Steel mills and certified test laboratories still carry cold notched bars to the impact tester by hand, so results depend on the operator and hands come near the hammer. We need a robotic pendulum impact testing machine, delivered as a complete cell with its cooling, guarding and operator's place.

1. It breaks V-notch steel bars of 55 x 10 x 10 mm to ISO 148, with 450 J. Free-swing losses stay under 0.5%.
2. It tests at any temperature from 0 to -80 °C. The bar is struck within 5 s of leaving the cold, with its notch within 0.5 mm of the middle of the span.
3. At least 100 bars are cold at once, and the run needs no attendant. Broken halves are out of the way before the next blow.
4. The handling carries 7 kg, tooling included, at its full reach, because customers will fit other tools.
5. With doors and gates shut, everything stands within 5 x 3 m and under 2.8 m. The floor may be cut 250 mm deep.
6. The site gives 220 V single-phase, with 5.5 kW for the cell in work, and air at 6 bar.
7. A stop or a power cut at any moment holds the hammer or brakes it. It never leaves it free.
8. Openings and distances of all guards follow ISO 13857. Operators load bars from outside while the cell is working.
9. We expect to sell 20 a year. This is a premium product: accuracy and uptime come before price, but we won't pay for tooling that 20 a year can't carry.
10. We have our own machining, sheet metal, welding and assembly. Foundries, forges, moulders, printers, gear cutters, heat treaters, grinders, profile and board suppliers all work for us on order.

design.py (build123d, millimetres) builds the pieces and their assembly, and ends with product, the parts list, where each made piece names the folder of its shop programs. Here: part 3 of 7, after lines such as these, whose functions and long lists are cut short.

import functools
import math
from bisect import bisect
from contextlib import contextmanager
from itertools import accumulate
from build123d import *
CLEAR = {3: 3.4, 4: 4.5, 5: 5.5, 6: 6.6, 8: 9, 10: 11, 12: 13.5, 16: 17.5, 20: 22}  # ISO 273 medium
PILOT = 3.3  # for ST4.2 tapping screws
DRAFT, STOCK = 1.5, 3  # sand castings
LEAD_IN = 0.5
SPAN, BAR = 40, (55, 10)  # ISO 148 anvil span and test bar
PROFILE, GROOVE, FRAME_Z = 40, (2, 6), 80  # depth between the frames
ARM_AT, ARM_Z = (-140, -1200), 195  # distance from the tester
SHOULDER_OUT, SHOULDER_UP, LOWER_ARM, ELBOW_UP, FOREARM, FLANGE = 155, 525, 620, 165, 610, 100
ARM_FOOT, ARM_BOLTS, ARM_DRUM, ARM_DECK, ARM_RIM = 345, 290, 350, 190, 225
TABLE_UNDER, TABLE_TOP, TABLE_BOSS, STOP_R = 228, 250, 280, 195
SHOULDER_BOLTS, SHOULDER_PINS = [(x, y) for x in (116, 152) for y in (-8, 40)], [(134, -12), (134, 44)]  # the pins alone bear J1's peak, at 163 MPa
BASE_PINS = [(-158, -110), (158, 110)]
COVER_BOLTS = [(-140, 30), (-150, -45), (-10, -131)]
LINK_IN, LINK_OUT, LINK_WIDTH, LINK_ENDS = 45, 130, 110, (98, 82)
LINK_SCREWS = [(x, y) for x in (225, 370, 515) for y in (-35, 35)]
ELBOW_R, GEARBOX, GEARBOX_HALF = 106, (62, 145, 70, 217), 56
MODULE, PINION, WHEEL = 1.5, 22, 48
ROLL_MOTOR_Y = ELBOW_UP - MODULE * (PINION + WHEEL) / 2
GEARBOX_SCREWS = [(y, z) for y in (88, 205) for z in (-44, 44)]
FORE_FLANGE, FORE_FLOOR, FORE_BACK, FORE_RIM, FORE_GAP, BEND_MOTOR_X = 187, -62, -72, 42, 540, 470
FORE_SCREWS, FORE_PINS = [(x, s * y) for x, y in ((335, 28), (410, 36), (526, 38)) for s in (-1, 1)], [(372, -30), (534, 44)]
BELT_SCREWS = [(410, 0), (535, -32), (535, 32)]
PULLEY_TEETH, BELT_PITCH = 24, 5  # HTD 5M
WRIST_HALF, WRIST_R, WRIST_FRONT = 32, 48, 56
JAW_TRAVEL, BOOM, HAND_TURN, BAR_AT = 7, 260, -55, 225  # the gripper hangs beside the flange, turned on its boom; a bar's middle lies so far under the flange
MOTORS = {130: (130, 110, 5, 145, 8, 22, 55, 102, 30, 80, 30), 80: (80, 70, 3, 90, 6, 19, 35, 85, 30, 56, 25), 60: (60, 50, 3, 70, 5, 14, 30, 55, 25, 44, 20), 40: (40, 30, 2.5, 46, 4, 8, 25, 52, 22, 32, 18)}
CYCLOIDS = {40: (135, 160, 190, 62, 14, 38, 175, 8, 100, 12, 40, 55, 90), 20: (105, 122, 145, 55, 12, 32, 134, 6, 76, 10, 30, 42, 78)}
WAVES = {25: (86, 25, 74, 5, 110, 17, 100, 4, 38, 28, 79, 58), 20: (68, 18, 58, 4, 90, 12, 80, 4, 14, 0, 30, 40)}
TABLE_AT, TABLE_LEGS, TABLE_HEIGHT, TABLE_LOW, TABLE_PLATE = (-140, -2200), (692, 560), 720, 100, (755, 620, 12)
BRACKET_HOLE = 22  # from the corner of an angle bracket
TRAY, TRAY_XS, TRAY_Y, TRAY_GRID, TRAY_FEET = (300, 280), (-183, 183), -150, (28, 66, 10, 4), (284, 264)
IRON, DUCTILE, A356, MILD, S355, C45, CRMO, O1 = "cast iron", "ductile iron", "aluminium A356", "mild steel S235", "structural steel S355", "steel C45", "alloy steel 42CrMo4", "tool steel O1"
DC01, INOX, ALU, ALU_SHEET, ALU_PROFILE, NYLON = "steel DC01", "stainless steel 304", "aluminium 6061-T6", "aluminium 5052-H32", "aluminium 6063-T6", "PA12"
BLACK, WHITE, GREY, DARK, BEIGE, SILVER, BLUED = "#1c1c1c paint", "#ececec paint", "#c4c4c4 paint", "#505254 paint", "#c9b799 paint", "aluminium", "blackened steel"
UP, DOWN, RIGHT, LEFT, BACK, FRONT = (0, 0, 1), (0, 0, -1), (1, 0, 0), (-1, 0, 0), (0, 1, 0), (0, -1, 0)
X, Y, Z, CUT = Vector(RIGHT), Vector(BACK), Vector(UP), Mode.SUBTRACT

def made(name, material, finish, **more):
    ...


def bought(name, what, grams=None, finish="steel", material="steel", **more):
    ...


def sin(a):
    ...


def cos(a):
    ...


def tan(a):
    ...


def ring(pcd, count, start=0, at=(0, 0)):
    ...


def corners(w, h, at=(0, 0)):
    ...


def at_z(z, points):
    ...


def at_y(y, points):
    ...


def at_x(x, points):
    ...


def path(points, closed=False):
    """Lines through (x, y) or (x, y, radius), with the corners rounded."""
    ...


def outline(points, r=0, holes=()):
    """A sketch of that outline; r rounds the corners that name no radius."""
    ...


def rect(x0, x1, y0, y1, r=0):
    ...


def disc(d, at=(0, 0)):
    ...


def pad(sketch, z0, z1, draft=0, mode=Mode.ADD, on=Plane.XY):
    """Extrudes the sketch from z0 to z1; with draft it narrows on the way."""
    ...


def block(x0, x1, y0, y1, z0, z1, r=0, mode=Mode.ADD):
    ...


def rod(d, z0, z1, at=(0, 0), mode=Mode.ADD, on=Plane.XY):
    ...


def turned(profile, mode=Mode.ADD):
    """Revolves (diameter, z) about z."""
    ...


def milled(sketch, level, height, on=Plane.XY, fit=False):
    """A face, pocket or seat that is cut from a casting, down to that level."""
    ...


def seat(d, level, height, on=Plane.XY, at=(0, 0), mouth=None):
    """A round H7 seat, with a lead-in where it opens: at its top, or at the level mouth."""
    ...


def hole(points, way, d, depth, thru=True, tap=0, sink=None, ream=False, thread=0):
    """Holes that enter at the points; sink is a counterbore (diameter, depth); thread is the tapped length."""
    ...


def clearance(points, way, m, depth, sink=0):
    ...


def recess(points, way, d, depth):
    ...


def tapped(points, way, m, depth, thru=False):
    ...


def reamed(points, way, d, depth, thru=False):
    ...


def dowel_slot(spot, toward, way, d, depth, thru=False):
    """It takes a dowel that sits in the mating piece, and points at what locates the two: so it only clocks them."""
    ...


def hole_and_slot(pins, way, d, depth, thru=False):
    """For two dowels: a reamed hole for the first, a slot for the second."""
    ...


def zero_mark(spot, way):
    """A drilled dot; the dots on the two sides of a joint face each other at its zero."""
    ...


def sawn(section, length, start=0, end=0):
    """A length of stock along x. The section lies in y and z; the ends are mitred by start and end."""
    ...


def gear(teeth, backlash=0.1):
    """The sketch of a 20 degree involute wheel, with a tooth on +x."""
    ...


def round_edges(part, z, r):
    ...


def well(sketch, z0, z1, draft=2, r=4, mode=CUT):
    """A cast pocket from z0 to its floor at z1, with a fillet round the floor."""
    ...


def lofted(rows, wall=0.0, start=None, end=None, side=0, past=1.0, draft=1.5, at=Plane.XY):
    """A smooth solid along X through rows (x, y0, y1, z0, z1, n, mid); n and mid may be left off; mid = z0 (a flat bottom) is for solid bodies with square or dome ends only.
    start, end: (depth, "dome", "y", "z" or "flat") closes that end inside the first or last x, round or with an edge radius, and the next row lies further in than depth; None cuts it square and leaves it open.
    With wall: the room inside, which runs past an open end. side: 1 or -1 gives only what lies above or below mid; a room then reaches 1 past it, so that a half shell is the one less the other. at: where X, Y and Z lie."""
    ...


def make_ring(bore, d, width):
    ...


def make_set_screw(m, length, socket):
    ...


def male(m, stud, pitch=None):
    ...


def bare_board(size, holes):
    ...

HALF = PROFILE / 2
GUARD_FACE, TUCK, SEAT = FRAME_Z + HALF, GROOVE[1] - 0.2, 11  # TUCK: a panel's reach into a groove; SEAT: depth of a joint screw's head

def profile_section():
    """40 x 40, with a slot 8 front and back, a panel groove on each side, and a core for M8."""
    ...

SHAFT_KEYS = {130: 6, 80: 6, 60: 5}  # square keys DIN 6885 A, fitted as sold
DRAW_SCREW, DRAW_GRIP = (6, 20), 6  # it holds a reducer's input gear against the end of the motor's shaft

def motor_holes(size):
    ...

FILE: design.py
def cycloid(size, motor, grams):
    """The carrier's face is z = 0; the motor lies toward +z."""
    carrier, spigot, flange, long, f0, f1, pcd, m, out_pcd, out_m, pinion, seal, face = CYCLOIDS[size]
    what = f"cycloidal reducer size {size}, 121:1, with angular-contact main bearings and output seal"
    groove, rim = spigot - 12, long + 1.8  # for the O-ring

    @bought(f"Reducer {size} case", what, 0.45 * grams, BLUED)
    def case():
        with BuildPart() as part:
            turned([(carrier + 0.1, 3), (spigot, 3), (spigot, f0), (flange, f0), (flange, f1), (spigot - 0.03, f1), (spigot - 0.03, rim), (groove + 6.8, rim), (groove + 6.8, long), (groove, long), (groove, rim), (groove - 3, rim), (groove - 3, long), (carrier + 0.1, long),
                    (carrier + 0.1, f1), (carrier + 8, f1), (carrier + 8, f0 + 4), (carrier + 0.1, f0 + 4)])
            clearance(at_z(f0, ring(pcd, 8, 22.5)), UP, m, f1 - f0)
        return part.part

    @bought(f"Reducer {size} carrier", what, 0.5 * grams)
    def output():
        with BuildPart() as part:
            turned([(0, 0), (carrier - 0.03, 0), (carrier - 0.03, f0 + 4.05), (carrier + 7.9, f0 + 4.05), (carrier + 7.9, f1 - 0.05), (carrier - 0.03, f1 - 0.05), (carrier - 0.03, long), (pinion + 0.2, long), (pinion + 0.2, 20), (0, 20)])
            tapped(at_z(0, ring(out_pcd, 6)), UP, out_m, 2 * out_m + 2)
        return part.part

    @bought(f"Reducer {size} input gear", what, 0.05 * grams)
    def gear_in():
        shaft, reach = MOTORS[motor][5:7]
        bore, tip, mouth, floor = shaft + 0.02, 22, face - 9, face - reach  # H7 on the h6 shaft: it slides on by hand
        with BuildPart() as part:
            turned([(0, tip), (pinion - 2, tip), (pinion, tip + 2), (pinion, mouth), (bore + 2 * LEAD_IN, mouth), (bore, mouth - LEAD_IN), (bore, floor), (0, floor)])  # its tip is tapered to pass the seal's lip
            block(0, shaft / 2 + 2.8, -3.01, 3.01, floor, mouth, mode=CUT)
            clearance([(0, 0, tip)], UP, DRAW_SCREW[0], floor - tip, sink=floor - tip - DRAW_GRIP)
        return part.part

    bought(f"Oil seal {pinion}", f"radial shaft seal {pinion} x {seal} x 7, NBR", 12, "black rubber", "rubber NBR")(lambda: make_ring(pinion, seal, 7))

    @bought(f"Reducer {size} O-ring", f"ORING {groove}x2.5")
    def o_ring():
        with BuildPart() as part:
            Torus((groove + 2.5) / 2, 1.25)
        return part.part


cycloid(40, 130, 9300)
cycloid(20, 80, 4700)


GREASE_HOLES = {40: ring(139, 2, 90), 20: ring(96, 2, 90)}  # inlet and outlet, beside the motor


@bought("Grease plug", "sealing screw plug M6 with hexagon socket", 1.5, "zinc steel", threads=male(6, 8))
def make_grease_plug():
    with BuildPart() as plug:
        turned([(0, -8), (5, -8), (6, -7.5), (6, 0), (0, 0)])
        pad(outline(ring(3 / cos(30), 6)), -4, 0, mode=CUT)
    return plug.part


def cycloid_seat(size, motor, on):
    """Machines a housing for that reducer and its motor; on is the plane of the carrier's face."""
    carrier, spigot, flange, long, f0, f1, pcd, m, out_pcd, out_m, pinion, seal, face = CYCLOIDS[size]
    pilot, high, motor_pcd, motor_m = MOTORS[motor][1:5]
    under, world = Plane(on.origin, on.x_dir, -on.z_dir), on.from_local_coords
    seat(spigot, -long - 2, long + 2 - f1, under)
    seat(seal, -long - 9, 7, under)
    milled(disc(seal - 6), -face, face - long - 9, under)
    seat(pilot + 0.02, face - high - 1, high + 1, on)
    tapped([world((x, y, f1)) for x, y in ring(pcd, 8, 22.5)], on.z_dir, m, 2.5 * m)
    tapped([world((x, y, face)) for x, y in motor_holes(motor)], -on.z_dir, motor_m, 2 * motor_m)
    tapped([world((x, y, face)) for x, y in GREASE_HOLES[size]], -on.z_dir, 6, 10)
    hole([world((x, y, long + 2)) for x, y in GREASE_HOLES[size]], on.z_dir, 4, face - long - 13)


def wave(size, ratio, grams):
    """The output flange's face is z = 0; the fixed ring and the input lie toward +z."""
    d, long, pcd, m, flange, thick, out_pcd, out_m, shaft, bore, beyond, spigot = WAVES[size]
    what, end = f"strain wave reducer unit size {size}, {ratio}:1, with crossed-roller bearing and seals", thick + long

    @bought(f"Wave {size} circular spline", what, 0.55 * grams, BLUED)
    def fixed():
        with BuildPart() as part:
            turned([(shaft + 10.2, 4), (d - 10, 4), (d - 10, thick - 4), (d - 20, thick - 4), (d - 20, thick + 0.1), (d - 0.03, thick + 0.1), (d - 0.03, end), (shaft + 0.1, end), (shaft + 0.1, end - 4), (shaft + 10.2, end - 4)])
            tapped(at_z(end, ring(pcd, 6, 30)), DOWN, m, 2 * m + 1 + (m > 4))
        return part.part

    @bought(f"Wave {size} flexspline", what, 0.33 * grams)
    def output():
        with BuildPart() as part:
            turned([(bore, -3), (spigot - 1, -3), (spigot - 0.03, -2.5), (spigot - 0.03, 0), (flange, 0), (flange, thick), (d - 19.9, thick), (d - 19.9, thick - 3.95), (d - 9.9, thick - 3.95), (d - 9.9, 3.95), (bore, 3.95)])
            clearance(at_z(thick, ring(out_pcd, 4, 45) if size == 20 else ring(out_pcd, 8, 22.5)), DOWN, out_m, thick)
        return part.part

    @bought(f"Wave {size} generator", what, 0.12 * grams if size == 20 else 0.3 * grams)
    def generator():
        with BuildPart() as part:
            turned([(bore, 4.05), (shaft + 10, 4.05), (shaft + 10, end - 4.1), (shaft, end - 4.1), (shaft, end + beyond), (bore, end + beyond)])
            if bore:
                block(shaft / 2 - 1, shaft / 2 + 2, -2.5, 2.5, end + beyond - 13, end + beyond - 1)  # its key
        return part.part


wave(25, 50, 1440)
wave(20, 80, 980)

TOOL_UNIT, TOOL_PCD, TOOL_PLATE = "strain wave reducer unit size 17, 80:1, with crossed-roller bearing and seals", 70, 8
TOOL_SPIGOT = 62  # centres the unit on its motor
GENERATOR_Z, GENERATOR_HUB, GENERATOR_SCREW = 3, (18, 7), (4, 5)  # the wave generator's place in its unit, its hub and set screw
TOOL_FACE = WRIST_FRONT + TOOL_PLATE
TOOL_LONG = FLANGE - TOOL_FACE


@bought("Wave 17 circular spline", TOOL_UNIT, 330, BLUED)
def make_wave_17_case():
    with BuildPart() as case:
        turned([(48.1, 3), (TOOL_SPIGOT, 3), (TOOL_SPIGOT, 0), (80, 0), (80, 16), (61, 16), (61, TOOL_LONG - 5), (48.1, TOOL_LONG - 5), (48.1, 26), (54.1, 26), (54.1, 18), (48.1, 18)])
        clearance(at_z(16, ring(TOOL_PCD, 4, 45)), DOWN, 4, 16)
    return case.part


@bought("Tool flange", TOOL_UNIT, 270)
def make_tool_flange():  # the flexspline's output: ISO 9409-1-31.5-4-M5
    with BuildPart() as flange:
        turned([(40.2, 3.5), (48, 3.5), (48, 18.05), (54, 18.05), (54, 25.95), (48, 25.95), (48, TOOL_LONG - 4), (40, TOOL_LONG - 4), (40, TOOL_LONG), (20, TOOL_LONG), (20, TOOL_LONG - 5), (0, TOOL_LONG - 5), (0, 18), (40.2, 18)])
        tapped(at_z(TOOL_LONG, ring(31.5, 4, 45)), DOWN, 5, 9)
        reamed(at_z(TOOL_LONG, ring(31.5, 1)), DOWN, 5, 7)
    return flange.part


@bought("Wave 17 generator", TOOL_UNIT, 80)
def make_wave_17_generator():
    (hub, neck), bore = GENERATOR_HUB, MOTORS[40][5] + 0.02  # H7 on the h6 shaft: it slides on by hand
    with BuildPart() as generator:
        turned([(bore + 2 * LEAD_IN, 0), (hub, 0), (hub, neck), (40, neck), (40, 14 - LEAD_IN), (40 - 2 * LEAD_IN, 14), (bore, 14), (bore, LEAD_IN)])
        tapped([(hub / 2, 0, neck / 2)], LEFT, GENERATOR_SCREW[0], hub / 2 - 3, thru=True)
    return generator.part


bought("Generator set screw", "ISO4026 M{}x{}".format(*GENERATOR_SCREW))(lambda: make_set_screw(*GENERATOR_SCREW, 2))

# ================================================================ arm: pedestal, base and turntable (z up from the base's underside)

PEDESTAL = (375, 25, 200, 20)  # floor plate and its thickness, tube, top plate's thickness
ARM_BOX, BASE_LEAD, TROUGH, DECK_UNDER = (-253, 75, 169), 115, ARM_DECK - 13, ARM_DECK - 30
SOCKET_Y, SOCKET_Z, SOCKET_SCREWS = 212, 92, (138, 120)  # the connector box is on the far side
POWER_AT, POWER_SCREWS, SIGNAL_AT, AIR_AT = (0, -25), (103, 32), (-46, 36), (-46, 8)
CELL_AT, CELL_BOARD, CELL_HOLES, CELL_PLUG = (18, 26), (76, 44), (68, 36), (16, -13)
CELL_PLUS, CELL_PEGS = (-26, 5), [(2.75, 6), (49.2, -6)]  # the AA holder's plus pin, and its pegs from there


@made("Pedestal foot", MILD, GREY)
def make_pedestal_foot():
    with BuildPart() as foot:
        pad(outline(corners(PEDESTAL[0], PEDESTAL[0]), 15), 0, PEDESTAL[1])
        hole(at_z(PEDESTAL[1], corners(310, 310)), DOWN, 26, PEDESTAL[1])  # for the floor anchors
    return foot.part


@made("Pedestal tube", MILD, DARK)
def make_pedestal_tube():
    with BuildPart() as tube:
        sawn({"type": "box", "w": PEDESTAL[2], "h": PEDESTAL[2], "wall": 10, "r": 20}, ARM_Z - PEDESTAL[1] - PEDESTAL[3])
    return tube.part


@made("Pedestal top", MILD, GREY)
def make_pedestal_top():
    with BuildPart() as top:
        pad(outline(corners(ARM_FOOT, ARM_FOOT), 15), -PEDESTAL[3], 0)
        hole([(0, 0, 0)], DOWN, 100, PEDESTAL[3])
        tapped(at_z(0, corners(ARM_BOLTS, ARM_BOLTS)), DOWN, 16, PEDESTAL[3], thru=True)
        reamed(at_z(0, BASE_PINS), DOWN, 12, PEDESTAL[3], thru=True)
    return top.part


def arm_base_blank():
    x0, half, high = ARM_BOX
    with BuildPart() as blank:
        pad(outline(corners(ARM_FOOT + 10, ARM_FOOT + 10), 25), -STOCK, 30, DRAFT)
        pad(disc(ARM_DRUM + 3), 20, ARM_RIM, 1)
        pad(rect(x0 - 2, -120, -half - 2, half + 2, 12), -STOCK, high, 1)
        pad(rect(-84, 84, 100, SOCKET_Y + 5.5, 6), -STOCK, high, 1)
        well(disc(ARM_DRUM - 22), ARM_RIM, TROUGH, 3, 3)  # trough for the harness's loop
        pad(disc(152), TROUGH - 1, ARM_DECK + 2 + STOCK, 3)
    return blank.part


def arm_base_core():
    x0, half, high = ARM_BOX
    with BuildPart() as core:
        pad(disc(ARM_DRUM - 22), -STOCK, DECK_UNDER, 1)
        round_edges(core, DECK_UNDER, 8)
        pad(rect(-66, 66, 100, SOCKET_Y - 11, 8), -STOCK, high - 22, 1)
        pad(rect(x0 + 10, -120, -half + 14, half - 14, 8), -STOCK, high - 22, 1)
    return core.part


@made("Arm base", IRON, "#b2b2b2 paint")
def make_arm_base():
    side, (carrier, pcd, m) = Plane((0, 0, 0), x_dir=LEFT, z_dir=BACK), (CYCLOIDS[40][k] for k in (0, 8, 9))
    with BuildPart() as base:
        add(arm_base_blank())
        add(arm_base_core(), mode=CUT)
        milled(rect(-400, 400, -400, 400), 0, STOCK, Plane.XY.rotated((180, 0, 0)))
        milled(disc(190), ARM_DECK + 2, STOCK)
        seat(carrier, ARM_DECK, 2)
        milled(rect(-110, 110, -30, ARM_BOX[2] + 30), SOCKET_Y, 7, side)
        milled(outline(corners(124, 104, (0, SOCKET_Z)), 9.5), SOCKET_Y - 17, 17, side)
        clearance(at_z(DECK_UNDER, ring(pcd, 6)), UP, m, ARM_DECK - DECK_UNDER, sink=2)
        clearance(at_z(30, corners(ARM_BOLTS, ARM_BOLTS)), DOWN, 16, 30, sink=2)
        hole_and_slot(at_z(0, BASE_PINS), UP, 12, 30, thru=True)
        hole([(-BASE_LEAD, 0, TROUGH)], DOWN, 40, TROUGH - DECK_UNDER + 3)  # cable way
        tapped(at_y(SOCKET_Y, corners(*SOCKET_SCREWS, (0, SOCKET_Z))), FRONT, 4, 8)
        tapped([(-STOP_R, 0, ARM_BOX[2])], DOWN, 20, 22, thru=True)
        zero_mark((0, ARM_DRUM / 2 - 2, ARM_RIM - 8), FRONT)
    return base.part


STOP_HIGH, STOP_CORE, STOP_BUFFER = ARM_RIM - ARM_BOX[2], 24, (38, 20)


@made("Stop post", CRMO, DARK, threads=male(20, 21))
def make_stop_post():  # it backs up the controller's safe limits
    step_ = STOP_HIGH - STOP_BUFFER[1]
    with BuildPart() as post:
        turned([(0, -21), (16.6, -21), (20, -19.3), (20, -5), (16.4, -5), (16.4, 0), (34, 0), (34, step_), (STOP_CORE, step_), (STOP_CORE, STOP_HIGH - 1), (STOP_CORE - 2, STOP_HIGH), (0, STOP_HIGH)])
    return post.part


bought("Stop buffer", "polyurethane buffer sleeve 38 x 23 x 20, 90 Shore A", 16, "black rubber", "TPU")(lambda: make_ring(STOP_CORE - 1, *STOP_BUFFER))


@made("Socket plate", INOX, "steel")
def make_socket_plate():
    with BuildPart() as plate:
        pad(outline(corners(152, 140), 8) - outline(corners(82, 35, POWER_AT), 2), 0, 3)
        clearance(at_z(3, corners(*SOCKET_SCREWS)), DOWN, 4, 3)
        hole([(*SIGNAL_AT, 3)], DOWN, 22.5, 3)
        hole([(*AIR_AT, 3)], DOWN, 12.5, 3)
        tapped(at_z(3, corners(*POWER_SCREWS, POWER_AT)), DOWN, 4, 3, thru=True)
        tapped(at_z(0, corners(*CELL_HOLES, CELL_AT)), UP, 3, 3, thru=True)
    return plate.part


@bought("Power socket", "keyed heavy-duty connector size 16B, 6 poles of 690 V 40 A, 36 of 250 V 10 A and earth, with its hood", 480, "#8e9296 paint", "aluminium")
def make_power_socket():
    with BuildPart() as socket:
        pad(outline(corners(113, 43), 4), 0, 4)
        pad(outline(corners(92, 42), 6), 4, 66)
        pad(outline(corners(78, 32), 2), -16, 0)
        for s in (-1, 1):
            rod(26, 66, 82, (18 * s, 0))  # a gland for each cable
        clearance(at_z(4, corners(*POWER_SCREWS)), DOWN, 4, 4)
    return socket.part


@bought("Air bulkhead", "push-in bulkhead union M12 x 1, for tubes 6 and 4", 14, "chrome", "brass", threads=male(12, 14, 1))
def make_air_bulkhead():
    with BuildPart() as union:
        turned([(3, -14), (12, -14), (12, 16), (3, 16)])
        pad(outline(ring(15 / cos(30), 6)) - disc(3), 0, 5)
    return union.part


@bought("Panel socket", "keyed circular signal socket M22, 26 poles, with its plug", 90, "black plastic", "zinc", threads=male(22, 14, 1.5))
def make_panel_socket():
    with BuildPart() as socket:
        turned([(0, -14), (22, -14), (22, 0), (30, 0), (30, 4), (26, 4), (26, 24), (18, 30), (0, 30)])
    return socket.part


@made("Battery board", "FR4", "green")
def make_battery_board():  # keeps the encoders' turn counts while the supply is off
    with BuildPart() as board:
        add(bare_board(CELL_BOARD, CELL_HOLES))
        for x, y in CELL_PEGS:
            rod(2.6, 0, 1.6, (CELL_PLUS[0] + x, CELL_PLUS[1] + y), CUT)
    return board.part


J1_CARRIER = Plane.XY.offset(ARM_DECK)
HARNESS_HOLE, COVER_SOCKET, COVER_OUTLETS = (-72, -120), (-171, -95, 348), [(70, -164, 405), (-108, -70, 385)]
COVER_FACE, LID_SHEET = -188, 1.5
COVER_LIDS = {  # outline, screws and the window behind it, as (x, z)
    "Turret hatch": (corners(96, 80, (-125, 280)), corners(84, 68, (-125, 280)), corners(70, 56, (-125, 280))),
    "Harness lid": ([(-44, 253), (52, 253), (73, 291), (108, 291), (108, 340), (92, 400), (27, 400), (-44, 322)], [(16, 365), (98, 330), (44, 260)], corners(88, 52, (36, 324))),
}


def turntable_blank():
    with BuildPart() as blank:
        pad(disc(ARM_DRUM - 4) + rect(100, STOP_R + 18, -28, 28, 18) + rect(100, 176, -35, 67, 16), TABLE_UNDER - STOCK, TABLE_TOP, DRAFT)
        pad(disc(206) + rect(40, 171, -30, 62, 12), TABLE_TOP - 1, TABLE_BOSS + STOCK, 3)
        fillet(max((f for f in blank.faces() if abs(f.center().Z - TABLE_TOP) < 0.01), key=lambda f: f.area).inner_wires()[0].edges(), 3)
    return blank.part


@made("Turntable", DUCTILE, "#8a8a8a paint")
def make_turntable():
    with BuildPart() as table:
        add(turntable_blank())
        milled(rect(-300, 300, -300, 300), -TABLE_UNDER, STOCK, Plane.XY.rotated((180, 0, 0)))
        milled(rect(-300, 300, -300, 300), TABLE_BOSS, STOCK)
        cycloid_seat(40, 130, J1_CARRIER)
        clearance(at_z(TABLE_UNDER, SHOULDER_BOLTS), UP, 12, TABLE_BOSS - TABLE_UNDER, sink=22)
        hole([(*HARNESS_HOLE, TABLE_TOP)], DOWN, 40, TABLE_TOP - TABLE_UNDER)
        tapped(at_z(TABLE_TOP, COVER_BOLTS), DOWN, 5, TABLE_TOP - TABLE_UNDER, thru=True)
        tapped([(STOP_R, 0, TABLE_UNDER)], UP, 16, TABLE_TOP - TABLE_UNDER, thru=True)
        reamed(at_z(TABLE_BOSS, SHOULDER_PINS), DOWN, 12, 27)
        zero_mark((0, ARM_DRUM / 2 - 2.3, TABLE_UNDER + 8), FRONT)
    return table.part

def turret_cover_shape(t):
    """The cover's outside, or with t its room."""
    low, mid, top = TABLE_UNDER + 3 - t, 325 - t, 405 - t
    with BuildPart() as shape:
        pad(outline([(-235 + t, -85), (-190 + t, -188 + t), (112 - t, -188 + t), (112 - t, -118 - t), (-38, -118 - t), (-112 - t, -50), (-112 - t, 55 - t), (-235 + t, 55 - t)], 14 - t), low, mid)
        pad(outline([(-76 + t, mid - 5), (112 - t, mid - 5), (112 - t, mid + 20), (94 - t, top), (-76 + t, top)], 0), 140 + t, 188 - t, on=Plane.XZ)
        block(-212 + t, -130 - t, -95 + t, 0 - t, mid - 5, 370 - t, r=10 - t)
        block(-128 + t, -88 - t, -110 + t, -72 - t, mid - 5, top, r=5 - t)
        pad(outline([(-68, 200), (-68, 250 - t), (55 - t, 250 - t), (76 - t, 288 - t), (140, 288 - t), (140, 200)]), 100, 200, mode=CUT, on=Plane.XZ)
    return shape.part


@made("Turret cover", NYLON, "#ececec plastic")
def make_turret_cover():
    with BuildPart() as cover:
        add(turret_cover_shape(0))
        pad(outline([(-243, -87), (-195, -194), (-68, -194), (-68, -180), (-186, -180), (-228, -83), (-228, 55), (-243, 55)], 4), TABLE_UNDER + 3, TABLE_UNDER + 11)
        add(turret_cover_shape(3), mode=CUT)
        block(105, 136, -188, -170, 288, 308, r=3)
        pad(outline([(-55, 322), (-47, 322), (18, 393), (10, 393)]), 187, 192, on=Plane.XZ)  # stiffening bead
        for _, spots, window in COVER_LIDS.values():
            pad(outline(window, 6), -COVER_FACE - 3, -COVER_FACE, mode=CUT, on=Plane.XZ)  # a hand reaches the plugs here
            for spot in spots:
                rod(9, -COVER_FACE - 9, -COVER_FACE - 2, spot, on=Plane.XZ)
            hole(at_y(COVER_FACE, spots), BACK, PILOT, 9)
        for spot, top in zip(COVER_BOLTS, (324, 369, 324)):  # screw wells
            rod(17, TABLE_TOP, top, spot)
        rod(ARM_DRUM, TABLE_UNDER - 5, TABLE_TOP, mode=CUT)
        hole(at_z(410, COVER_BOLTS), DOWN, CLEAR[5], 410 - TABLE_TOP, sink=(11, 410 - TABLE_TOP - 6))
        hole(COVER_OUTLETS[:1], DOWN, 30, 4)  # the harness leaves here
        hole(COVER_OUTLETS[1:], FRONT, 28, 6)  # the motor leads leave here
        hole([COVER_SOCKET], BACK, 22.5, 3)
    return cover.part


def cover_lid(name):
    points, spots, _ = COVER_LIDS[name]
    with BuildPart() as lid:
        pad(outline(points, 3), 0, LID_SHEET)
        clearance(at_z(LID_SHEET, spots), DOWN, 4, LID_SHEET)
    return lid.part


@made("Turret hatch", ALU_SHEET, WHITE)
def make_turret_hatch():
    return cover_lid("Turret hatch")


@made("Harness lid", ALU_SHEET, WHITE)
def make_harness_lid():
    return cover_lid("Harness lid")


# ================================================================ arm: shoulder and lower arm (z along the joint, toward the lower arm's outer face)


def joint_plane(x=0):
    return Plane((x, 0, LINK_IN), x_dir=RIGHT, z_dir=DOWN)


SHOULDER_FOOT, SHOULDER_PARTING = TABLE_BOSS - SHOULDER_UP, -19
SHOULDER_FACES = (LINK_IN - CYCLOIDS[40][12], LINK_IN - CYCLOIDS[40][5])


def shoulder_blank():
    z0, z1 = SHOULDER_FACES
    foot, x0, x1 = SHOULDER_FOOT - STOCK - 2, 98 - SHOULDER_OUT, 170 - SHOULDER_OUT
    neck = outline([(x0, foot, 4), (x1, foot, 4), (x1 - 2, foot + 55, 60), (48, -125, 80), (60, -40), (-75, -40), (-52, -115, 60), (x0 - 8, foot + 50, 40)])
    with BuildPart() as blank:
        for face, neck_face, foot_face in ((z1 + STOCK, z1 - 4, 24), (z0 - STOCK, z0 + 4, -56)):
            pad(disc(204), SHOULDER_PARTING, face, 2)
            pad(neck, SHOULDER_PARTING, neck_face, 4)
            pad(rect(x0 - 2, x1 + 1, foot - 0.5, foot + 40, 6), SHOULDER_PARTING, foot_face, 2)
    return blank.part


@made("Shoulder", DUCTILE, "#8a8a8a paint")
def make_shoulder():
    z0, z1 = SHOULDER_FACES
    with BuildPart() as shoulder:
        add(shoulder_blank())
        milled(disc(260), z1, STOCK)
        milled(disc(260), -z0, STOCK, Plane.XY.rotated((180, 0, 0)))
        milled(rect(-150, 150, -150, 150), -SHOULDER_FOOT, 8, Plane.XZ)
        cycloid_seat(40, 130, joint_plane())
        tapped([(x - SHOULDER_OUT, SHOULDER_FOOT, -y) for x, y in SHOULDER_BOLTS], BACK, 12, 24)
        reamed([(x - SHOULDER_OUT, SHOULDER_FOOT, -y) for x, y in SHOULDER_PINS], BACK, 12.02, 27)  # a slip fit; both are round, as they carry load
        zero_mark((0, 101.3, 0), FRONT)
    return shoulder.part


LINK_PARTING, CHANNEL, LINK_LEAD, LINK_TIES = 62, (205, 535, 35), (485, 0), [(150, 0), (300, 0)]
LINK_RECESS = ((0, 150, 40), (LOWER_ARM, 122, 20))  # where, how wide, which reducer


def link_outline():
    """Two round ends, and a waist that blends into them."""
    (a, b), w, blend = LINK_ENDS, LINK_WIDTH / 2, 160
    runs = [math.sqrt((r + blend) ** 2 - (w + blend) ** 2) for r in (a, b)]
    touch = [(run * r / (r + blend), (w + blend) * r / (r + blend)) for r, run in zip((a, b), runs)]
    p, q = Vector(*touch[0]), Vector(LOWER_ARM - touch[1][0], touch[1][1])
    flip = lambda v: Vector(v.X, -v.Y)
    upper = [Edge.make_tangent_arc((runs[0], w), LEFT, p), Edge.make_line((runs[0], w), (LOWER_ARM - runs[1], w)), Edge.make_tangent_arc((LOWER_ARM - runs[1], w), RIGHT, q)]
    ends = [Edge.make_three_point_arc(p, (-a, 0), flip(p)), Edge.make_three_point_arc(q, (LOWER_ARM + b, 0), flip(q))]
    return Face(Wire(upper + [e.mirror(Plane.XZ) for e in upper] + ends))


def lower_arm_blank():
    x0, x1, half = CHANNEL
    with BuildPart() as blank:
        pad(link_outline(), LINK_PARTING, LINK_OUT, DRAFT)
        round_edges(blank, LINK_OUT, 10)
        pad(link_outline(), LINK_PARTING, 50, DRAFT)
        round_edges(blank, 50, 9)
        for x, d, size in LINK_RECESS:
            pad(disc(d + 2, (x, 0)), 51, LINK_IN - 2 - STOCK, 3)
            well(disc(d, (x, 0)), LINK_OUT, LINK_PARTING + 3)
        channel = rect(x0 + 8, x1 - 8, -half, half, 8)
        for spot in LINK_SCREWS:
            channel -= disc(16, spot)
        pad(channel + rect(105, x0 + 40, -21, 21, 21), LINK_OUT, LINK_PARTING + 1, 2, CUT)
    return blank.part


@made("Lower arm", A356, WHITE)
def make_lower_arm():
    under, (x0, x1, half) = Plane.XY.rotated((180, 0, 0)), CHANNEL
    with BuildPart() as arm:
        add(lower_arm_blank())
        for x, d, size in LINK_RECESS:
            carrier, pcd, m = (CYCLOIDS[size][k] for k in (0, 8, 9))
            milled(disc(d + 50, (x, 0)), 2 - LINK_IN, STOCK, under)
            seat(carrier, -LINK_IN, 2, under, (x, 0))
            clearance(at_z(LINK_PARTING + 3, ring(pcd, 6, at=(x, 0))), DOWN, m, LINK_PARTING + 3 - LINK_IN, sink=2)
        milled(rect(x0 - 20, x1, -half - 7, half + 7, 10), LINK_OUT - 2, 2)
        tapped(at_z(LINK_OUT - 2, LINK_SCREWS), DOWN, 4, 10)
        hole([(*LINK_LEAD, LINK_PARTING + 1)], DOWN, 25, 13)  # cable way to the elbow
        hole(at_z(LINK_PARTING + 1, LINK_TIES), DOWN, 6.6, 13)  # for the harness's push-in ties
        zero_mark((-LINK_ENDS[0], 0, LINK_PARTING + 4), RIGHT)
        zero_mark((LOWER_ARM + LINK_ENDS[1], 0, LINK_PARTING + 4), LEFT)
    return arm.part


@made("Arm cover", ALU_SHEET, WHITE)
def make_arm_cover():
    x0, x1, half = CHANNEL
    with BuildPart() as cover:
        pad(rect(x0 - 19.5, x1 - 0.5, -half - 6.5, half + 6.5, 9.5) - rect(100, x0 - 5, -21, 21, 21), 0, 2)
        clearance(at_z(2, LINK_SCREWS), DOWN, 4, 2)
    return cover.part


# ================================================================ arm: elbow (x along the forearm, y toward its axis)

ELBOW_FACES = (LINK_IN - CYCLOIDS[20][12], LINK_IN - CYCLOIDS[20][5])
GEAR_ROOM, ROOM_END, PLATE_THICK, GEAR_WIDTH = (44, 26), 130, 10, 14
SIDE_PLATE, SIDE_SCREWS, SIDE_SOCKETS = (38, 145, 72, 212), corners(66, 118, (104, 146)), [(102, 118), (84, 180)]
SOCKET_EARS = 14
SIDE_SOCKET_SCREWS = [(x, y + s * SOCKET_EARS) for x, y in SIDE_SOCKETS for s in (-1, 1)]
VALVE_SCREWS = [(104, -38), (104, 38)]
SLEEVE = (25, 22, FORE_FLANGE + 5 - GEARBOX[0] + PLATE_THICK)  # across, bore, long
ALONG, AGAINST = Plane.YZ, Plane((0, 0, 0), x_dir=BACK, z_dir=LEFT)  # on AGAINST a sketch's y is -z


def gear_room(extra=0):
    a, b = GEAR_ROOM
    return disc(2 * (a + extra), (ELBOW_UP, 0)) + rect(ROLL_MOTOR_Y - b - extra, ELBOW_UP, -b - extra, b + extra, b + extra)


def elbow_blank():
    (z0, z1), (x0, x1, y0, y1) = ELBOW_FACES, GEARBOX
    drum = disc(2 * ELBOW_R) & outline([(-200, -200), (200, -200), (200, 78), (-200, 78)])
    web = outline([(20, -70), (x1 - 15, y0 + 20), (x0 + 10, y0 + 20), (x0 + 10, y0), (20, y0)])
    with BuildPart() as blank:
        pad(drum, 0, -58, 2)
        round_edges(blank, -58, 10)
        well(disc(128), -58, z0 - STOCK, 3, 2.5)  # for the motor
        pad(drum, 0, 3, 20)
        pad(disc(164) & drum, 0, z1 + STOCK, 3)
        for s in (-1, 1):
            pad(rect(x0 - STOCK - 1, x1 + STOCK + 3, y0, y1 + 3, 5), 0, s * (GEARBOX_HALF + 2 * (s > 0)), DRAFT)
        pad(web - disc(170), 0, -45, 2)
    return blank.part


def elbow_core():
    with BuildPart() as core:
        pad(gear_room(), GEARBOX[0] - 10, ROOM_END, on=ALONG)
        rod(42, ROOM_END, GEARBOX[1] + 10, (ELBOW_UP, 0), on=ALONG)
    return core.part


@made("Elbow", A356, WHITE)
def make_elbow():
    (z0, z1), (x0, x1, y0, y1), (ring_d, _, pcd, m) = ELBOW_FACES, GEARBOX, WAVES[25][:4]
    with BuildPart() as elbow:
        add(elbow_blank())
        add(elbow_core(), mode=CUT)
        milled(outline([(-110, -110), (110, -110), (110, 68), (56, 68), (56, 110), (-110, 110)]), z1, STOCK)
        milled(rect(x0 - 30, x1 + 30, y0 - 20, y1 + 30), GEARBOX_HALF, 2)
        milled(disc(118), -z0, STOCK, Plane.XY.rotated((180, 0, 0)))
        cycloid_seat(20, 80, joint_plane())
        for s, on in ((1, Plane.XY), (-1, Plane.XY.rotated((180, 0, 0)))):  # the lid's seat runs out in a groove
            milled(rect(x0 - 19, x0, *sorted((s * (y0 - 1), s * (y1 + 30))), 9.4), -1, GEARBOX_HALF + 4, on)
        milled(rect(y0 - 30, y1 + 40, -90, 90), x1 + 2, 8, ALONG)
        seat(ring_d, x1, 2, ALONG, (ELBOW_UP, 0))
        milled(disc(48, (ELBOW_UP, 0)), ROOM_END - 0.5, x1 - ROOM_END + 0.5, ALONG)
        milled(rect(-x1 - 30, -x0 + 30, -90, 90), y1, 4, Plane((0, 0, 0), x_dir=LEFT, z_dir=BACK))
        clearance(at_x(x1, ring(pcd, 6, 30, (ELBOW_UP, 0))), LEFT, m, x1 - ROOM_END)
        tapped(at_x(x0, GEARBOX_SCREWS), RIGHT, 5, 12)
        tapped(at_z(GEARBOX_HALF, SIDE_SCREWS), DOWN, 4, 7)
        hole(at_z(GEARBOX_HALF, SIDE_SOCKET_SCREWS), DOWN, CLEAR[4], 2, thru=False)  # room for the tips of the sockets' screws
        tapped(at_y(y1, VALVE_SCREWS), FRONT, 4, 9)
        zero_mark((0, -ELBOW_R + 0.3, -8), BACK)
        zero_mark((x1 - 6, y1, 0), FRONT)
    return elbow.part


@made("Gearbox lid", ALU, WHITE)
def make_gearbox_lid():
    """Its x and y are the elbow's y and z; the motor stands on z = 0."""
    pilot, m, (x0, x1, y0, y1) = MOTORS[60][1], MOTORS[60][4], GEARBOX
    with BuildPart() as lid:
        block(y0 + 10, y1, -GEARBOX_HALF + 2, GEARBOX_HALF - 2, 0, PLATE_THICK, r=6)
        hole([(ROLL_MOTOR_Y, 0, 0)], UP, pilot + 0.04, PLATE_THICK, ream=True)
        reamed([(ELBOW_UP, 0, 0)], UP, SLEEVE[0], PLATE_THICK, thru=True)
        tapped([(ROLL_MOTOR_Y + x, y, 0) for x, y in motor_holes(60)], UP, m, PLATE_THICK, thru=True)
        clearance(at_z(0, GEARBOX_SCREWS), UP, 5, PLATE_THICK)
    return lid.part


@made("Cable sleeve", ALU, SILVER)
def make_cable_sleeve():  # it stands still in the J4 wave generator, keeps the harness off it and shuts the gear room
    d, bore, long = SLEEVE
    with BuildPart() as tube:
        turned([(bore + 2, -3), (d + 5, -3), (d + 6, -2.5), (d + 6, 0), (d + 0.05, 0), (d + 0.05, PLATE_THICK - 0.5), (d - 0.4, PLATE_THICK), (d - 0.4, long), (bore + 1.6, long), (bore, long - 0.8), (bore, -2)])
    return tube.part


PINION_BORE, PINION_KEYWAY, WHEEL_BORE, WHEEL_KEYWAY = MOTORS[60][5] + 0.05, MOTORS[60][5] / 2 + 2.3, WAVES[25][8] + 0.05, WAVES[25][8] / 2 + 2.3
KEYWAY_WIDE = SHAFT_KEYS[60] + 0.06  # D10


def spur_gear(teeth, bore, keyway, pullers=()):
    with BuildPart() as wheel:
        pad(gear(teeth), 0, GEAR_WIDTH)
        rod(bore, 0, GEAR_WIDTH, mode=CUT)
        block(0, keyway, -KEYWAY_WIDE / 2, KEYWAY_WIDE / 2, 0, GEAR_WIDTH, mode=CUT)
        if pullers:
            tapped(at_z(0, pullers), UP, 5, GEAR_WIDTH, thru=True)
    return wheel.part


@made("Roll pinion", CRMO, "steel")
def make_roll_pinion():  # keyed on the motor's shaft
    return spur_gear(PINION, PINION_BORE, PINION_KEYWAY)


@made("Roll wheel", CRMO, "steel")
def make_roll_wheel():  # keyed on the wave generator; two screws draw it off
    return spur_gear(WHEEL, WHEEL_BORE, WHEEL_KEYWAY, ring(53, 2, 90))


@made("User plate", ALU_SHEET, WHITE)
def make_user_plate():
    with BuildPart() as plate:
        block(*SIDE_PLATE, 0, 3, r=5)
        clearance(at_z(3, SIDE_SCREWS), DOWN, 4, 3)
        tapped(at_z(3, SIDE_SOCKET_SCREWS), DOWN, 3, 3, thru=True)
    return plate.part


@bought("User socket", "surface socket for tool signals and air, with cap", 30, "black plastic", "PA6")
def make_user_socket():
    with BuildPart() as socket:
        block(-16, 16, -19, 19, 0, 5, r=8)
        rod(21, 5, 20)
        clearance([(0, s * SOCKET_EARS, 5) for s in (-1, 1)], DOWN, 3, 5)
    return socket.part


@bought("Gripper valve", "5/2 solenoid valve 24 V 2 W in a guard box", 420, "#8b9099 paint", "aluminium")
def make_gripper_valve():
    with BuildPart() as valve:
        pad(outline([(-79, 0), (52, 0), (58, 6), (75, 6), (75, 50, 4), (45, 46), (40, 36), (-79, 30, 6)]), -28, 28, on=Plane.XZ)
        block(-15, 15, -46, 46, 0, 4, r=4)
        clearance([(0, s * 38, 4) for s in (-1, 1)], DOWN, 4, 4)
    return valve.part


# ================================================================ arm: forearm and wrist (x along the J4 axis)

#                x, y0, y1, z0, z1, fullness, widest line
FOREARM_ROWS = [(196, -41, 41, -41, 41, 2, 0), (255, -40, 40, -40, 40, 2, 0), (305, -41, 41, -52, 47, 3.5, 0), (365, -44, 44, -75, 52, (5, 6), 0), (470, -51, 51, -77, 53, (6, 8), 0), (550, -54, 54, -77, 53, (6, 8), 0), (FOREARM + 54, -54, 54, -77, 53, (6, 8), 0)]
FORE_PLATE, PULLEY_Z, PULLEY_WIDTH = 10, 77, 13
PULLEY_D = PULLEY_TEETH * BELT_PITCH / math.pi - 1.14


@functools.cache
def forearm_blank():
    with BuildPart() as blank:
        add(lofted(FOREARM_ROWS, end=(54, "z")))
        face = FORE_FLANGE - STOCK - 2
        revolve(outline([(face - 1, 0), (face - 1, 61), (FORE_FLANGE + 13, 61, 2), (FORE_FLANGE + 16, 46, 5), (FORE_FLANGE + 30, 36), (FORE_FLANGE + 30, 0)]), Axis.X)
        pad(outline([(face, 0), (face + 70 * tan(DRAFT), 70), (face - 5, 70), (face - 5, -70), (face + 70 * tan(DRAFT), -70)]), -70, 70, mode=CUT, on=Plane.XZ)
    return blank.part


def forearm_core():
    with BuildPart() as core:
        pad(outline([(318, -18), (395, -22), (428, -27), (436, -38), (514, -38), (514, 38), (436, 38), (428, 27), (395, 22), (318, 18)], 6), -28, 60)
        pad(outline([(388, -21), (428, -26), (437, -37), (513, -37), (513, 37), (437, 37), (428, 26), (388, 21)], 6), FORE_FLOOR + 4, -28)
        block(335, 400, -17, 17, -50, -28, r=6)
        block(FORE_GAP + 6, FOREARM + 42, -41, 41, FORE_FLOOR + 4, 60, r=36)
        rod(52, FORE_FLANGE - 12, 280, on=ALONG)
        rod(34, 280, 330, on=ALONG)
    return core.part


@made("Forearm", A356, "#dcdcdc paint")
def make_forearm():
    under, (ring_d, _, pcd, m) = Plane.XY.rotated((180, 0, 0)), WAVES[20][:4]
    with BuildPart() as arm:
        add(forearm_blank())
        add(forearm_core(), mode=CUT)
        milled(rect(250, 700, -90, 90), FORE_RIM, 14)
        milled(rect(320, 700, -90, 90), -FORE_BACK, 12, under)
        milled(rect(FORE_GAP, 700, -90, 90), FORE_FLOOR + 1, FORE_RIM - FORE_FLOOR - 1)
        seat(ring_d, FORE_FLOOR, 1, at=(FOREARM, 0))
        milled(outline(corners(68, 68, (BEND_MOTOR_X, 0)), 9.5), FORE_FLOOR, FORE_RIM - FORE_FLOOR)
        milled(disc(MOTORS[60][1] + 1, (BEND_MOTOR_X, 0)), FORE_BACK - 0.5, FORE_FLOOR - FORE_BACK + 0.5)  # the motor shifts on its screws to tension the belt
        milled(disc(24, (FOREARM, 0)), FORE_BACK - 0.5, FORE_FLOOR - FORE_BACK + 0.5)
        milled(rect(490, FORE_GAP + 20, -31, 31), FORE_RIM - 16, 16)  # cable way to the wrist
        milled(rect(-90, 90, -90, 90), -FORE_FLANGE, 8, AGAINST)
        seat(WAVES[25][11], -FORE_FLANGE - 3.5, 3.5, AGAINST)
        tapped(at_x(FORE_FLANGE, ring(WAVES[25][6], 8, 22.5)), RIGHT, 4, 9)
        tapped(at_z(FORE_RIM, FORE_SCREWS), DOWN, 5, 12)
        reamed(at_z(FORE_RIM, FORE_PINS), DOWN, 4, 8)
        zero_mark((FORE_FLANGE + 6, 61, 0), FRONT)
        tapped([(BEND_MOTOR_X + x, y, FORE_BACK) for x, y in motor_holes(60)], UP, 5, FORE_FLOOR - FORE_BACK, thru=True)
        clearance(at_z(FORE_BACK, ring(pcd, 6, 30, (FOREARM, 0))), UP, m, FORE_FLOOR - FORE_BACK)
        tapped(at_z(FORE_BACK, BELT_SCREWS), UP, 4, 7)
    return arm.part


def side_outline(x0, w0, r):
    return outline([(x0, -w0, w0 * 0.7), (FOREARM - 60, -r, 200), (FOREARM + r, -r, r), (FOREARM + r, r, r), (FOREARM - 60, r, 200), (x0, w0, w0 * 0.7)])


@made("Forearm cheek", ALU, "#dcdcdc paint")
def make_forearm_cheek():
    with BuildPart() as cheek:
        pad(side_outline(305, 35, 51), 0, FORE_PLATE)
        round_edges(cheek, FORE_PLATE, 3)
        under = Plane.XY.rotated((180, 0, 0))
        seat(36.98, -7, 7, under, (FOREARM, 0))  # for the wrist's bearing
        milled(disc(32, (FOREARM, 0)), -8, 1, under)
        clearance(at_z(FORE_PLATE, FORE_SCREWS), DOWN, 5, FORE_PLATE, sink=5)
        hole_and_slot(at_z(0, FORE_PINS[::-1]), UP, 4, 6)  # the hole lies beside the bearing
        zero_mark((FOREARM + 51, 0, 3.5), LEFT)
    return cheek.part


@bought("Belt pulley", f"timing pulley HTD 5M, {PULLEY_TEETH} teeth, with keyed clamping bush for 14", 55, SILVER, "aluminium")
def make_belt_pulley():
    with BuildPart() as pulley:
        turned([(13.97, 0), (43, 0), (43, 1.5), (PULLEY_D, 1.5), (PULLEY_D, PULLEY_WIDTH - 1.5), (43, PULLEY_WIDTH - 1.5), (43, PULLEY_WIDTH), (13.97, PULLEY_WIDTH)])
        block(0, PINION_KEYWAY, -2.51, 2.51, 0, PULLEY_WIDTH, mode=CUT)
    return pulley.part


@bought("Wrist belt", f"timing belt HTD 5M, {2 * (FOREARM - BEND_MOTOR_X) + PULLEY_TEETH * BELT_PITCH} long, 9 wide", 14, "black rubber", "rubber")
def make_wrist_belt():
    run = lambda r: rect(BEND_MOTOR_X - r, FOREARM + r, -r, r, r)
    with BuildPart() as belt:
        pad(run(PULLEY_D / 2 + 1.7) - run(PULLEY_D / 2), 2, PULLEY_WIDTH - 2)
    return belt.part


@made("Belt cover", NYLON, "#dcdcdc plastic")
def make_belt_cover():
    with BuildPart() as cover:
        pad(side_outline(392, 30, 45), 0, 25)
        round_edges(cover, 25, 9)
        pad(outline([(432, -32, 3), (518, -32, 3), (524, -24, 3), (546, -24, 3), (566, -37, 10), (FOREARM + 37, -37, 36), (FOREARM + 37, 37, 36), (566, 37, 10), (546, 24, 3), (524, 24, 3), (518, 32, 3), (432, 32, 3)]), 0, 22, mode=CUT)
        hole(at_z(25, BELT_SCREWS), DOWN, CLEAR[4], 25, sink=(8, 20))
    return cover.part


@made("Wrist", ALU, WHITE)
def make_wrist():
    """About J5, with x toward the tool."""
    with BuildPart() as wrist:
        pad(disc(2 * WRIST_R) + rect(0, WRIST_FRONT, -40, 40), -WRIST_HALF, WRIST_HALF)
        fillet(wrist.edges().filter_by(Axis.Z).filter_by_position(Axis.X, 1, WRIST_R), 20)
        rod(29, WRIST_HALF, FORE_RIM)
        rod(25.01, FORE_RIM, FORE_RIM + 7)  # k5
        pad(outline(corners(47, 47), 9.5), -38, WRIST_FRONT, mode=CUT, on=ALONG)
        tapped(at_z(-WRIST_HALF, ring(WAVES[20][6], 4, 45)), UP, 4, 9)
        seat(WAVES[20][11], WRIST_HALF - 3.5, 3.5, Plane.XY.rotated((180, 0, 0)))
        zero_mark((WRIST_FRONT - 6, 0, WRIST_HALF), DOWN)
        tapped(at_x(WRIST_FRONT, ring(TOOL_PCD, 4, 45)), LEFT, 4, 10)
        hole([(-27, 0, WRIST_HALF)], DOWN, 20, WRIST_HALF - 23)  # cable way
    return wrist.part


@made("Motor flange", ALU, WHITE)
def make_motor_flange():  # its bore and spigot are turned in one holding
    bore, top = MOTORS[40][1] + 0.02, TOOL_PLATE + 2.5
    with BuildPart() as flange:
        turned([(bore + 1, 0), (79, 0), (80, 0.5), (80, TOOL_PLATE), (TOOL_SPIGOT - 0.03, TOOL_PLATE), (TOOL_SPIGOT - 0.03, top - 0.5), (TOOL_SPIGOT - 1, top), (bore + 1, top), (bore, top - 0.5), (bore, 0.5)])
        clearance(at_z(TOOL_PLATE, ring(TOOL_PCD, 4, 45)), DOWN, 4, TOOL_PLATE)
        tapped(at_z(0, motor_holes(40)), UP, 4, top, thru=True)
    return flange.part


# ---------------------------------------------------------------- hand (z out of the tool flange, jaws along x)
# It works with the flange level, at the trays, in the bath and at the anvils, so a bar stays level and its notch stays toward the gripper's -x.
# The boom passes over the chamber's hood and under the guard's window rail, and the wrist stays outside both.

GRIPPER = "parallel gripper: air cylinder 25 with rack and pinion, roller-guided jaws for fingers to 125 and 12 N m, stroke 2 x 7, 65 N, with reed switch"
ADAPTER, GRIPPER_TOP, JAW_GUIDE, CAMERA_X, FINGER_THICK = 15, 115, 29, 50 - BOOM, 6
GRIPPER_SCREWS, GRIPPER_PINS, CAMERA_SCREWS = ring(28, 2), ring(60, 2), ring(18, 2, 90, (CAMERA_X, 0))
JAW_GRIP = 5  # the pads meet the bar here, with 2 of the stroke left to bend the fingers and squeeze
JAW_INSIDE = BAR[1] / 2 + JAW_GRIP + 2 + FINGER_THICK
FINGER_SCREWS, JAW_PINION, PAD = [(0, GRIPPER_TOP + 8), (0, GRIPPER_TOP + 18)], 7, (14, 13)
FINGER_END = BAR_AT + 1  # the pads hold the upper 6 of a bar, 110 from the jaws' guides: 7.2 N m


def on_boom(points):
    """The gripper's points, as the adapter has them."""
    return [(x * cos(HAND_TURN) - y * sin(HAND_TURN) - BOOM, x * sin(HAND_TURN) + y * cos(HAND_TURN)) for x, y in points]


@made("Tool adapter", ALU, SILVER)
def make_tool_adapter():
    with BuildPart() as adapter:
        pad(rect(-BOOM, 24, -22, 22, 12) + disc(76, (-BOOM, 0)), 0, ADAPTER)
        fillet(adapter.edges().filter_by(Axis.Z).filter_by_position(Axis.X, 20 - BOOM, 40 - BOOM).filter_by(lambda e: abs(e.center().Y) > 20), 20)
        rod(19.97, -4, 0)  # ISO 9409 pilot
        dowel_slot(*at_z(0, ring(31.5, 1)), (0, 0, 0), UP, 5, 7)
        clearance(at_z(ADAPTER, ring(31.5, 4, 45)), DOWN, 5, ADAPTER, sink=6)
        hole_and_slot(at_z(ADAPTER, on_boom(GRIPPER_PINS)), DOWN, 5, 7)
        clearance(at_z(0, on_boom(GRIPPER_SCREWS)), UP, 5, ADAPTER, sink=6)
        clearance(at_z(0, CAMERA_SCREWS), UP, 3, ADAPTER, sink=7)
    return adapter.part


def jaw_slide(gap, x0, x1):
    for y, z0, z1 in ((12, GRIPPER_TOP - 12, GRIPPER_TOP - 5), (7, GRIPPER_TOP - 5, GRIPPER_TOP + 1)):
        block(x0, x1, -y - gap, y + gap, z0 - gap, z1 + gap, mode=CUT if gap else Mode.ADD)


JAW_START = JAW_TRAVEL + 0.5


@bought("Gripper body", GRIPPER, 480, SILVER, "aluminium")
def make_gripper_body():
    with BuildPart() as body:
        block(-38, 38, -18, 18, ADAPTER, GRIPPER_TOP, r=3)
        for s in (-1, 1):
            jaw_slide(0.02, *sorted((s * (JAW_START - JAW_TRAVEL), s * (JAW_START + JAW_GUIDE))))
        block(-JAW_START - JAW_GUIDE, JAW_START + JAW_GUIDE, -6.1, 6.1, GRIPPER_TOP - 18.1, GRIPPER_TOP - 12, mode=CUT)
        rod(3.05, GRIPPER_TOP - 24.1, GRIPPER_TOP - 18, mode=CUT)
        tapped(at_z(ADAPTER, GRIPPER_SCREWS), UP, 5, 12)
        reamed(at_z(ADAPTER, GRIPPER_PINS), UP, 5, 7)
    return body.part


def gripper_jaw(turn):
    with BuildPart() as jaw:
        jaw_slide(0, JAW_START, JAW_START + JAW_GUIDE)
        block(-8, JAW_INSIDE + 12, JAW_PINION / 2 - 0.4, 6, GRIPPER_TOP - 18, GRIPPER_TOP - 12.1)  # rack
        block(JAW_INSIDE, JAW_INSIDE + 12, JAW_PINION / 2 - 0.4, 6, GRIPPER_TOP - 13, GRIPPER_TOP - 11)
        block(JAW_INSIDE, JAW_INSIDE + 8, -7, 7, GRIPPER_TOP + 1, GRIPPER_TOP + 24)
        clearance(at_x(JAW_INSIDE + 8, FINGER_SCREWS), LEFT, 3, 8)
        add(jaw.part.rotate(Axis.Z, turn), mode=Mode.REPLACE)
    return jaw.part


bought("Piston jaw", GRIPPER, 70)(lambda: gripper_jaw(0))
bought("Rack jaw", GRIPPER, 70)(lambda: gripper_jaw(180))


@bought("Gripper pinion", GRIPPER, 2)
def make_gripper_pinion():
    with BuildPart() as pinion:
        rod(JAW_PINION - 1, GRIPPER_TOP - 18, GRIPPER_TOP - 12.1)
        rod(3, GRIPPER_TOP - 24, GRIPPER_TOP - 18)
    return pinion.part


@made("Finger", INOX, "steel")
def make_finger():
    with BuildPart() as finger:
        pad(outline([(-10, GRIPPER_TOP + 2), (10, GRIPPER_TOP + 2), (PAD[0] / 2, FINGER_END), (-PAD[0] / 2, FINGER_END)], 1), 0, FINGER_THICK)
        tapped(at_z(FINGER_THICK, FINGER_SCREWS), DOWN, 3, FINGER_THICK, thru=True)
    return finger.part


@made("Finger pad", "phenolic laminate", "#8a5a2b plastic")
def make_finger_pad():  # keeps the finger's warmth from the cold bar; bonded with a cryogenic epoxy
    with BuildPart() as tip:
        pad(outline(corners(*PAD)), 0, 2)
    return tip.part


@bought("Camera", "machine vision camera 5 MP with lens and ring light, 24 V 4 W", 160, "black plastic", "aluminium")
def make_camera():
    with BuildPart() as camera:
        block(CAMERA_X - 15, CAMERA_X + 15, -15, 15, ADAPTER, ADAPTER + 36, r=2)
        rod(28, ADAPTER + 36, ADAPTER + 60, (CAMERA_X, 0))
        rod(40, ADAPTER + 60, ADAPTER + 70, (CAMERA_X, 0))
        tapped(at_z(ADAPTER, CAMERA_SCREWS), UP, 3, 6)
    return camera.part


# ================================================================ table and trays

TABLE_TOP_Z = TABLE_HEIGHT + TABLE_PLATE[2]
TABLE_RAILS, TABLE_SIDE_RAILS = (TABLE_LOW, TABLE_HEIGHT - HALF), (TABLE_LOW + PROFILE, TABLE_HEIGHT - 3 * HALF)
TRAY_PLATES, TRAY_FOOT, STACK_FOOT, STACK_PIN, TRAY_SEAT = (5, 3), 12, 24, 6, 8
TRAY_PLACES = [(x, TRAY_Y) for x in TRAY_XS] + [(TRAY_XS[1], 155)]  # on the last the arm stacks the cold trays that it has emptied
TRAY_SLOTS = [((i - (TRAY_GRID[2] - 1) / 2) * TRAY_GRID[0], (j - (TRAY_GRID[3] - 1) / 2) * TRAY_GRID[1]) for j in range(TRAY_GRID[3]) for i in range(TRAY_GRID[2])]


@made("Table leg", ALU_PROFILE, SILVER)
def make_table_leg():
    """Its x is upright, and its slots face front and back."""
    with BuildPart() as leg:
        sawn(profile_section(), TABLE_HEIGHT)
        tapped([(TABLE_HEIGHT, 0, 0)], LEFT, 8, 11)
        hole([(x, HALF, 0) for x in TABLE_RAILS], FRONT, CLEAR[8], PROFILE, sink=(15, SEAT))
        for s in (-1, 1):
            hole([(x, 0, s * HALF) for x in TABLE_SIDE_RAILS], (0, 0, -s), CLEAR[8], HALF, sink=(15, 14))
        tapped([(BRACKET_HOLE, -HALF, 0)], BACK, 5, 13)
        tapped([(TABLE_HEIGHT - PROFILE - BRACKET_HOLE, -HALF, 0)], BACK, 5, 9)
    return leg.part


@made("Table top", ALU, SILVER)
def make_table_top():
    w, d, t = TABLE_PLATE
    with BuildPart() as top:
        pad(outline(corners(w, d), 5), 0, t)
        hole(at_z(t, corners(*TABLE_LEGS)), DOWN, CLEAR[8], t, sink=(15, 5))
        recess([(a, b, t) for spot in TRAY_PLACES for a, b in corners(*TRAY_FEET, spot)], DOWN, 12.5, 2)  # they locate the trays' feet
    return top.part


def corner_bracket(leg, width, foot_screw):
    with BuildPart() as bracket:
        pad(outline([(0, 0), (leg, 0), (leg, 5), (5, leg), (0, leg)]), -width / 2, width / 2)
        block(5, leg, 5, leg, -width / 2 + 4, width / 2 - 4, mode=CUT)
        clearance([(5, BRACKET_HOLE, 0)], LEFT, 5, 5)
        clearance([(BRACKET_HOLE, 5, 0)], FRONT, foot_screw, 5)
    return bracket.part


bought("Floor bracket", "die-cast angle bracket 40 x 40", 45, "#a8acc0 paint", "aluminium")(lambda: corner_bracket(40, 36, 8))
bought("Table gusset", "die-cast angle bracket 40 x 40 for M5", 45, "#a8acc0 paint", "aluminium")(lambda: corner_bracket(40, 36, 5))


@bought("Rail clip", "joint cover clip for profile 40", 10, "#55585f plastic", "PA6")
def make_rail_clip():
    with BuildPart() as clip:
        block(0, 38, -17, 17, 0, 5, r=2)
        hole([(19, 0, 5)], DOWN, CLEAR[5], 5)
    return clip.part


@made("Tray floor", ALU_SHEET, SILVER)
def make_tray_floor():
    with BuildPart() as floor:
        pad(outline(corners(*TRAY), 4, [Wire.make_circle(4, Plane((x, y, 0))) for x, y in TRAY_SLOTS]), 0, TRAY_PLATES[0])  # drain holes
        hole(at_z(TRAY_PLATES[0], corners(*TRAY_FEET)), DOWN, 6.2, TRAY_PLATES[0])
        clearance([(0, 0, TRAY_PLATES[0])], DOWN, 5, TRAY_PLATES[0])
    return floor.part


@made("Tray comb", ALU_SHEET, SILVER)
def make_tray_comb():
    with BuildPart() as comb:
        pad(outline(corners(*TRAY), 4, [path(corners(BAR[1] + 0.5, BAR[0] + 0.6, spot), True) for spot in TRAY_SLOTS]), 0, TRAY_PLATES[1])
        hole(at_z(TRAY_PLATES[1], corners(*TRAY_FEET)), DOWN, 6, TRAY_PLATES[1], ream=True)
        clearance([(0, 0, TRAY_PLATES[1])], DOWN, 5, TRAY_PLATES[1])
    return comb.part


@made("Tray foot", ALU, SILVER)
def make_tray_foot():
    with BuildPart() as foot:
        turned([(0, -TRAY_FOOT - 2), (10, -TRAY_FOOT - 2), (12, -TRAY_FOOT - 1), (12, 0), (5.95, 0), (5.95, 7.2), (5.4, 7.8), (0, 7.8)])
    return foot.part


@made("Tray knob", INOX, "steel")
def make_tray_knob():
    with BuildPart() as knob:
        turned([(0, 0), (12, 0), (12, 24), (18, 27), (18, 30), (8, 38), (0, 38)])
        tapped([(0, 0, 0)], UP, 5, 11)
    return knob.part


def stack_pin(z):
    """The profile of a pin that stands on z, from its root to its pointed top."""
    return [(STACK_PIN + 0.05, z), (STACK_PIN + 0.05, z + 2), (2.5, z + 6), (0, z + 6)]
